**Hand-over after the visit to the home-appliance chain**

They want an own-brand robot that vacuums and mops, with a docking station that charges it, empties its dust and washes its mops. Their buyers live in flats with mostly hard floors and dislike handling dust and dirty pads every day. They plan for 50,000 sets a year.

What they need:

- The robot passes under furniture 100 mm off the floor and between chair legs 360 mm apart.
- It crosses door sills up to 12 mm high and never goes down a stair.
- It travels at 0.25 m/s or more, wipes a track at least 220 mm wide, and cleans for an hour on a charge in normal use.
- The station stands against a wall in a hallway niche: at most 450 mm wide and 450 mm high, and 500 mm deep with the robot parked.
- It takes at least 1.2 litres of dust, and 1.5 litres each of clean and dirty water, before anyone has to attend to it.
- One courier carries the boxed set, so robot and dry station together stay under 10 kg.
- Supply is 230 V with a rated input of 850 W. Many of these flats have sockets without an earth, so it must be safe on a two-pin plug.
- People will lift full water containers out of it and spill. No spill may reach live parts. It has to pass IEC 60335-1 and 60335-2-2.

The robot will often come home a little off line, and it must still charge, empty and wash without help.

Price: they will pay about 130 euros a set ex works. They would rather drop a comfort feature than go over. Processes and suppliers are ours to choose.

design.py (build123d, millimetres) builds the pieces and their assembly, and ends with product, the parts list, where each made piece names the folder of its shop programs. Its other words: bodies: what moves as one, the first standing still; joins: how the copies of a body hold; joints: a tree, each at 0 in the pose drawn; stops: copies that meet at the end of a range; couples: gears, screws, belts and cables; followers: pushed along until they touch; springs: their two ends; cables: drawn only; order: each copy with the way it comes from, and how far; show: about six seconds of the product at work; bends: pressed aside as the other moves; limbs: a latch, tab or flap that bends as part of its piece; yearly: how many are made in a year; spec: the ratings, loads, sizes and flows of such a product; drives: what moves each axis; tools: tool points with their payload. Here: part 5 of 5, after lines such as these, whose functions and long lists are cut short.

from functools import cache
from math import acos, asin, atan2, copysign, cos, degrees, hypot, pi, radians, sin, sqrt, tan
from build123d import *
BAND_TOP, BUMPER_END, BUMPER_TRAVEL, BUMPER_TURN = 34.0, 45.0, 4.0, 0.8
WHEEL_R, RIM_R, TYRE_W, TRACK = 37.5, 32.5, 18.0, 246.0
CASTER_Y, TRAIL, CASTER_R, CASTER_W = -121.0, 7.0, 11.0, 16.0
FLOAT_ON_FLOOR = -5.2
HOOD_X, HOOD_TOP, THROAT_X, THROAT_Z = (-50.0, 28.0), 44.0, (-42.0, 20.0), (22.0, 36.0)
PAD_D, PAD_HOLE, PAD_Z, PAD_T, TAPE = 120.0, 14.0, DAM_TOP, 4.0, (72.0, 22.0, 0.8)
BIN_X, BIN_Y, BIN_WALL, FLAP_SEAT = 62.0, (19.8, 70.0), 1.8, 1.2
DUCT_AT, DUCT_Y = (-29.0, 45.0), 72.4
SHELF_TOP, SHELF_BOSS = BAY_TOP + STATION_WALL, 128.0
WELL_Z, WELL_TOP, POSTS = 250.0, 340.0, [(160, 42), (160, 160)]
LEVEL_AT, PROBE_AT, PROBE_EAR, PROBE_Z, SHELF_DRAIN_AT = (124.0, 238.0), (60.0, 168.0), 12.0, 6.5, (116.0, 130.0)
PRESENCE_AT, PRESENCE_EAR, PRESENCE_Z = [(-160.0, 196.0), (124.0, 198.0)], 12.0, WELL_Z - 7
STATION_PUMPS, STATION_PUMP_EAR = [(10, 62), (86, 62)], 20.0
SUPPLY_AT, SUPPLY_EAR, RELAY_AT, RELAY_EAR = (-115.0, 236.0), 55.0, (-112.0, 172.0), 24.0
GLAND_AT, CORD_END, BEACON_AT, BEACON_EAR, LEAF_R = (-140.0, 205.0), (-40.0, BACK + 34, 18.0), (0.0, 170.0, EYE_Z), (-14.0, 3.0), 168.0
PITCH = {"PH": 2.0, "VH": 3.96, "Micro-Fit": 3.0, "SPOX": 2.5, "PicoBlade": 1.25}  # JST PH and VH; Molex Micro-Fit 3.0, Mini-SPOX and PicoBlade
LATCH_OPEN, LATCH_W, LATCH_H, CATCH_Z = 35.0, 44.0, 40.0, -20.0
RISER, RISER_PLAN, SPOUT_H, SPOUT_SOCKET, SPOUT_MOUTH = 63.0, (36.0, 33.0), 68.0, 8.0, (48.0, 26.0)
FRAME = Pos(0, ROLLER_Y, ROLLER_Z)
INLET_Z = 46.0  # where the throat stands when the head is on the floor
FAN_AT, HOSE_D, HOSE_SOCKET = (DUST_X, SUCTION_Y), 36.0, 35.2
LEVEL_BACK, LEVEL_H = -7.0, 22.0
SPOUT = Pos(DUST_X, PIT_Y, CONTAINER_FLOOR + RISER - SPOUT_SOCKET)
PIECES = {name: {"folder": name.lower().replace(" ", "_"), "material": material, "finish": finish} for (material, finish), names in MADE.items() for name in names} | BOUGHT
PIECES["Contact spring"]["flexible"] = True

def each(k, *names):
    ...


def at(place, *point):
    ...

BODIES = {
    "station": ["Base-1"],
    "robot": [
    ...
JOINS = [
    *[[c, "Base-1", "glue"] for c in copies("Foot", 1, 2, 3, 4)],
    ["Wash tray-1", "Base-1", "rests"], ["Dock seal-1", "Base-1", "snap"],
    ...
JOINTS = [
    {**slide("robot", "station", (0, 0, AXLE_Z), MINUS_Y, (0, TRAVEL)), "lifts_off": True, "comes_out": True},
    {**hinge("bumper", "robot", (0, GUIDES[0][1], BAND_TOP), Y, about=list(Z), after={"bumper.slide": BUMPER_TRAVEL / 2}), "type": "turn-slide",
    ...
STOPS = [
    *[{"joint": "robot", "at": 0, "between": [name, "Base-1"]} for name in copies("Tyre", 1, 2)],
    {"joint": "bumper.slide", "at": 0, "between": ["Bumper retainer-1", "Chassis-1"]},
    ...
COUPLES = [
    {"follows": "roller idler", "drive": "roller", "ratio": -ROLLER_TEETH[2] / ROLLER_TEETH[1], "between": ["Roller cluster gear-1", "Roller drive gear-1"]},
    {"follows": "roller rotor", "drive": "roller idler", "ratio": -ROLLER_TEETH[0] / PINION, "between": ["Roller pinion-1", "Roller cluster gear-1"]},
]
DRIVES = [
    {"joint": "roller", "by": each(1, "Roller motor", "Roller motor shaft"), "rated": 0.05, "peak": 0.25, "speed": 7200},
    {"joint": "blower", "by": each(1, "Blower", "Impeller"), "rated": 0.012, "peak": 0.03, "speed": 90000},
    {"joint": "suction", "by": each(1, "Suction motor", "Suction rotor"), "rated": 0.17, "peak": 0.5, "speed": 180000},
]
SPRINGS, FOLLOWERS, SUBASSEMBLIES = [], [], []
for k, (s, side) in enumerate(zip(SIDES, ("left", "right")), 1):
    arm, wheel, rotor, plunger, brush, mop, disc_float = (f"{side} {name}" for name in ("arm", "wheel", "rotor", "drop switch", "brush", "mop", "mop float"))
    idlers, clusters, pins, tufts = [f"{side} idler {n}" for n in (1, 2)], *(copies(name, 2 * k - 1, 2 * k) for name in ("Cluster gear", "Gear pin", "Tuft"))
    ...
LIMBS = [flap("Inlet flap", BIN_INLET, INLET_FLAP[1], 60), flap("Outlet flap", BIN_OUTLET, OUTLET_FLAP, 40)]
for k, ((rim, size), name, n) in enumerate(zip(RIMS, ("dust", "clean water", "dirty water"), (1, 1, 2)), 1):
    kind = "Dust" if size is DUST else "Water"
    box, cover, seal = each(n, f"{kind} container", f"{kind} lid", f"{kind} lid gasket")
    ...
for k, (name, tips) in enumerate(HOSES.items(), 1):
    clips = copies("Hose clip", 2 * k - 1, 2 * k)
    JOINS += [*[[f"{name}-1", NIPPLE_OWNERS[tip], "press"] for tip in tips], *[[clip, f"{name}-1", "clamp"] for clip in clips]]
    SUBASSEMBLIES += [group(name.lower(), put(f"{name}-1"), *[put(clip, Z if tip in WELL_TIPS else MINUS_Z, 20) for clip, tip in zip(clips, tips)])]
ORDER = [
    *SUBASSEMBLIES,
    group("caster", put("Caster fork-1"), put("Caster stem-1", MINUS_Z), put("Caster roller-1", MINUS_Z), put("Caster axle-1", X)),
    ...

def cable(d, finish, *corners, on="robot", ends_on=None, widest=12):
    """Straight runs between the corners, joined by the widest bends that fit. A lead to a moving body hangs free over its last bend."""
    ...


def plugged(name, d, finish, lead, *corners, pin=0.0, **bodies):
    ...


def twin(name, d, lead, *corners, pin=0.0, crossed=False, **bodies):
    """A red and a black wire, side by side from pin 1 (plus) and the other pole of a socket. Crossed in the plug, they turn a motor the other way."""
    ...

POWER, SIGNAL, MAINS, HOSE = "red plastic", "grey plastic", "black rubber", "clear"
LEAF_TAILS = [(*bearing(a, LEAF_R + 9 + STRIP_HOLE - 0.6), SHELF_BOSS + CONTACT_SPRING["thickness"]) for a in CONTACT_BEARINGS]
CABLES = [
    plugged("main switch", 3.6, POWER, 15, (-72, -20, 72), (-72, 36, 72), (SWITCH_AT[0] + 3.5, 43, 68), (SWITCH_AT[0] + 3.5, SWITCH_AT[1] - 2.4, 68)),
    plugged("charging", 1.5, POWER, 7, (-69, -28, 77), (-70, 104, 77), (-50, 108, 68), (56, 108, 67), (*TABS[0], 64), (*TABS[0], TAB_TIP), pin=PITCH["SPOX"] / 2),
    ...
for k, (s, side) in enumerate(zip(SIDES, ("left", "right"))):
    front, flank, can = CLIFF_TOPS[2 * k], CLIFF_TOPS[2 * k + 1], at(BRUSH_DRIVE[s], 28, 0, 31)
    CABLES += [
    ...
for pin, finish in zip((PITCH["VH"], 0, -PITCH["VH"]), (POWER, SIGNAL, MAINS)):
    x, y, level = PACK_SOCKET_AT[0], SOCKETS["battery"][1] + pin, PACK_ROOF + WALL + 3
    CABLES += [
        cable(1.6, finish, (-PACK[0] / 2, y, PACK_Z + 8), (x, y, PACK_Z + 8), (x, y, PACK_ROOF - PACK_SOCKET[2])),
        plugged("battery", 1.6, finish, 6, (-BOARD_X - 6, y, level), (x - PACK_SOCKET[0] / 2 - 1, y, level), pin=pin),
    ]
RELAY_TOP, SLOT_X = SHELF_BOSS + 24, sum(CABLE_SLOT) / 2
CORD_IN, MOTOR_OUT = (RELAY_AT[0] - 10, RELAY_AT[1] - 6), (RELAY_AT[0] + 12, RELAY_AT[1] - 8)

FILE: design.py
CABLES += [
    cable(6.5, MAINS, CORD_END, (-90, *CORD_END[1:]), (GLAND_AT[0], CORD_END[1], 4.5), (*GLAND_AT, 4.5), (*GLAND_AT, 178), (*CORD_IN, 178), (*CORD_IN, RELAY_TOP), on="station"),
    cable(5, MAINS, (RELAY_AT[0], RELAY_AT[1] + 13, 140), (RELAY_AT[0], SUPPLY_AT[1] - 15, 140), on="station"),
    cable(5, MAINS, (*MOTOR_OUT, RELAY_TOP), (*MOTOR_OUT, 195), (FAN_AT[0] + 12.2, FAN_AT[1] + 33.9, 195), on="station"),
    plugged("supply", 3.4, POWER, 20, (-40, SUPPLY_AT[1] + 6, 145), (SUPPLY_AT[0] + 48.5, SUPPLY_AT[1] + 6, 145), on="station"),
    plugged("relay", 2.4, POWER, 16, (-52, 220, 138), (-70, RELAY_AT[1] + 6, 140), (RELAY_AT[0] + 19, RELAY_AT[1] + 6, 140), on="station"),
    *[wire for name, (x, y), z in zip(("clean pump", "dirty pump"), STATION_PUMPS, (141, 147))
      for wire in twin(name, 1.3, 9, (SLOT_X, 194, z), (SLOT_X, 112, z), (x, 96, SHELF_BOSS + 14), (x, y + 16, SHELF_BOSS + 14), on="station")],
    plugged("probe", 2, SIGNAL, 9, (SLOT_X + 3, 196, 152), (SLOT_X + 3, 174.5, 152), (PROBE_AT[0] + 8, 174.5, 152), (*PROBE_AT, 146), (*PROBE_AT, SHELF_BOSS + 8), on="station"),
    plugged("contacts", 1.5, POWER, 14, (SLOT_X - 4, 189, 137), (SLOT_X - 4, 168, 138), (*LEAF_TAILS[0][:2], 138), LEAF_TAILS[0], pin=-PITCH["SPOX"] / 2, on="station"),
    plugged("contacts", 1.5, MAINS, 4, (43, 189, 142), (2, 187, 140), (-10, 158, 140), (-70, 156, 140), (*LEAF_TAILS[1][:2], 140), LEAF_TAILS[1], pin=PITCH["SPOX"] / 2, on="station"),
    plugged("beacon", 3, SIGNAL, 11, (BEACON_AT[0], 193, 135), (*BEACON_AT[:2], 135), (*BEACON_AT[:2], BEACON_AT[2] + 5), on="station"),
    plugged("level", 2.6, SIGNAL, 16, (LEVEL_AT[0] - 9, 262, 170), (LEVEL_AT[0] - 9, 262, WELL_TOP + 14), (LEVEL_AT[0] - 9, LEVEL_AT[1] + LEVEL_BACK, WELL_TOP + 14), on="station"),
    plugged("dirty tank", 2.6, SIGNAL, 16, (*PRESENCE_AT[1], 165), (*PRESENCE_AT[1], PRESENCE_Z), on="station"),
    plugged("dust container", 2.6, SIGNAL, 11, (-50, 262, 200), (PRESENCE_AT[0][0], 240, 215), (*PRESENCE_AT[0], 215), (*PRESENCE_AT[0], PRESENCE_Z), on="station"),
]


def cleaning(distance, seconds, turns, down):
    """The robot at this distance from home, its brushes and mops so many turns on; down: roller head and pads lie on the floor."""
    moves = {"robot": distance, "caster roller": degrees(distance / CASTER_R), "roller": 720 * turns, "blower": 1440 * turns, "inlet flap": 45 if distance else 0, "roller float": FLOAT_ON_FLOOR * down}
    for side in ("left", "right"):
        moves |= {f"{side} wheel": degrees(distance / WHEEL_R), f"{side} brush": 360 * turns, f"{side} mop": 360 * turns, f"{side} mop float": PAD_Z * down}
    return {"move": moves, "seconds": seconds}


# Cleaning: from the roller through the bin to the filter. Emptying: from the bin through duct, pit and hose into the bag.
FLOWS = [
    {"of": "air", "in": at(FRAME, sum(THROAT_X) / 2, 10, sum(THROAT_Z) / 2), "out": [0, sum(BIN_Y) / 2, INLET_Z], "open": {"inlet flap": 60}, "shut": {"inlet flap": 0}, "bore": 8},
    {"of": "air", "in": [DUCT_AT[0], sum(BIN_Y) / 2, DUCT_AT[1]], "out": at(SPOUT, 0, -10, SPOUT_MOUTH[0]), "open": {"outlet flap": 40}, "shut": {"outlet flap": 0}, "bore": 8},
]

product = {
    "name": "Robot vacuum and mop with emptying and washing station",
    "yearly": 50000,
    "pieces": PIECES,
    "bodies": BODIES,
    "joins": JOINS,
    "joints": JOINTS,
    "stops": STOPS,
    "couples": COUPLES,
    "followers": FOLLOWERS,
    "limbs": LIMBS,
    "drives": DRIVES,
    "springs": SPRINGS,
    "bends": [*(each(k, "Contact spring", "Charging plate") for k in (1, 2)), each(1, "Dock seal", "Chassis"), each(1, "Throat gasket", "Bin"), each(1, "Scraper", "Base")],
    "cables": CABLES,
    "order": ORDER,
    "tools": [{"on": "Bin-1", "at": [0, sum(BIN_Y) / 2, INLET_Z], "payload_kg": 0.2}],
    "show": [
        cleaning(170, 1.1, 2, False), cleaning(220, 0.3, 3, True), cleaning(340, 0.9, 5, True),
        {"move": {"bumper.slide": BUMPER_TRAVEL / 2, "bumper.turn": BUMPER_TURN}, "seconds": 0.15}, {"move": {"bumper.slide": 0, "bumper.turn": 0}, "seconds": 0.15},
        cleaning(220, 0.8, 7, True), cleaning(170, 0.3, 8, False), cleaning(0, 1.1, 9, False),
        {"move": {"suction": 1440, "outlet flap": 35}, "seconds": 0.3}, {"move": {"suction": 2880, "outlet flap": 0}, "seconds": 0.3},
        {"move": {"dust latch": LATCH_OPEN, "clean water latch": LATCH_OPEN}, "seconds": 0.3},
        {"move": {"dust lid": 80, "clean water lid": 60}, "seconds": 0.7},
        {"move": {"dust lid": 0, "clean water lid": 0}, "seconds": 0.6},
        {"move": {"dust latch": 0, "clean water latch": 0}, "seconds": 0.2},
    ],
    "spec": {"grams": 9000, "volts": 230, "watts": 850, "flows": FLOWS},
}
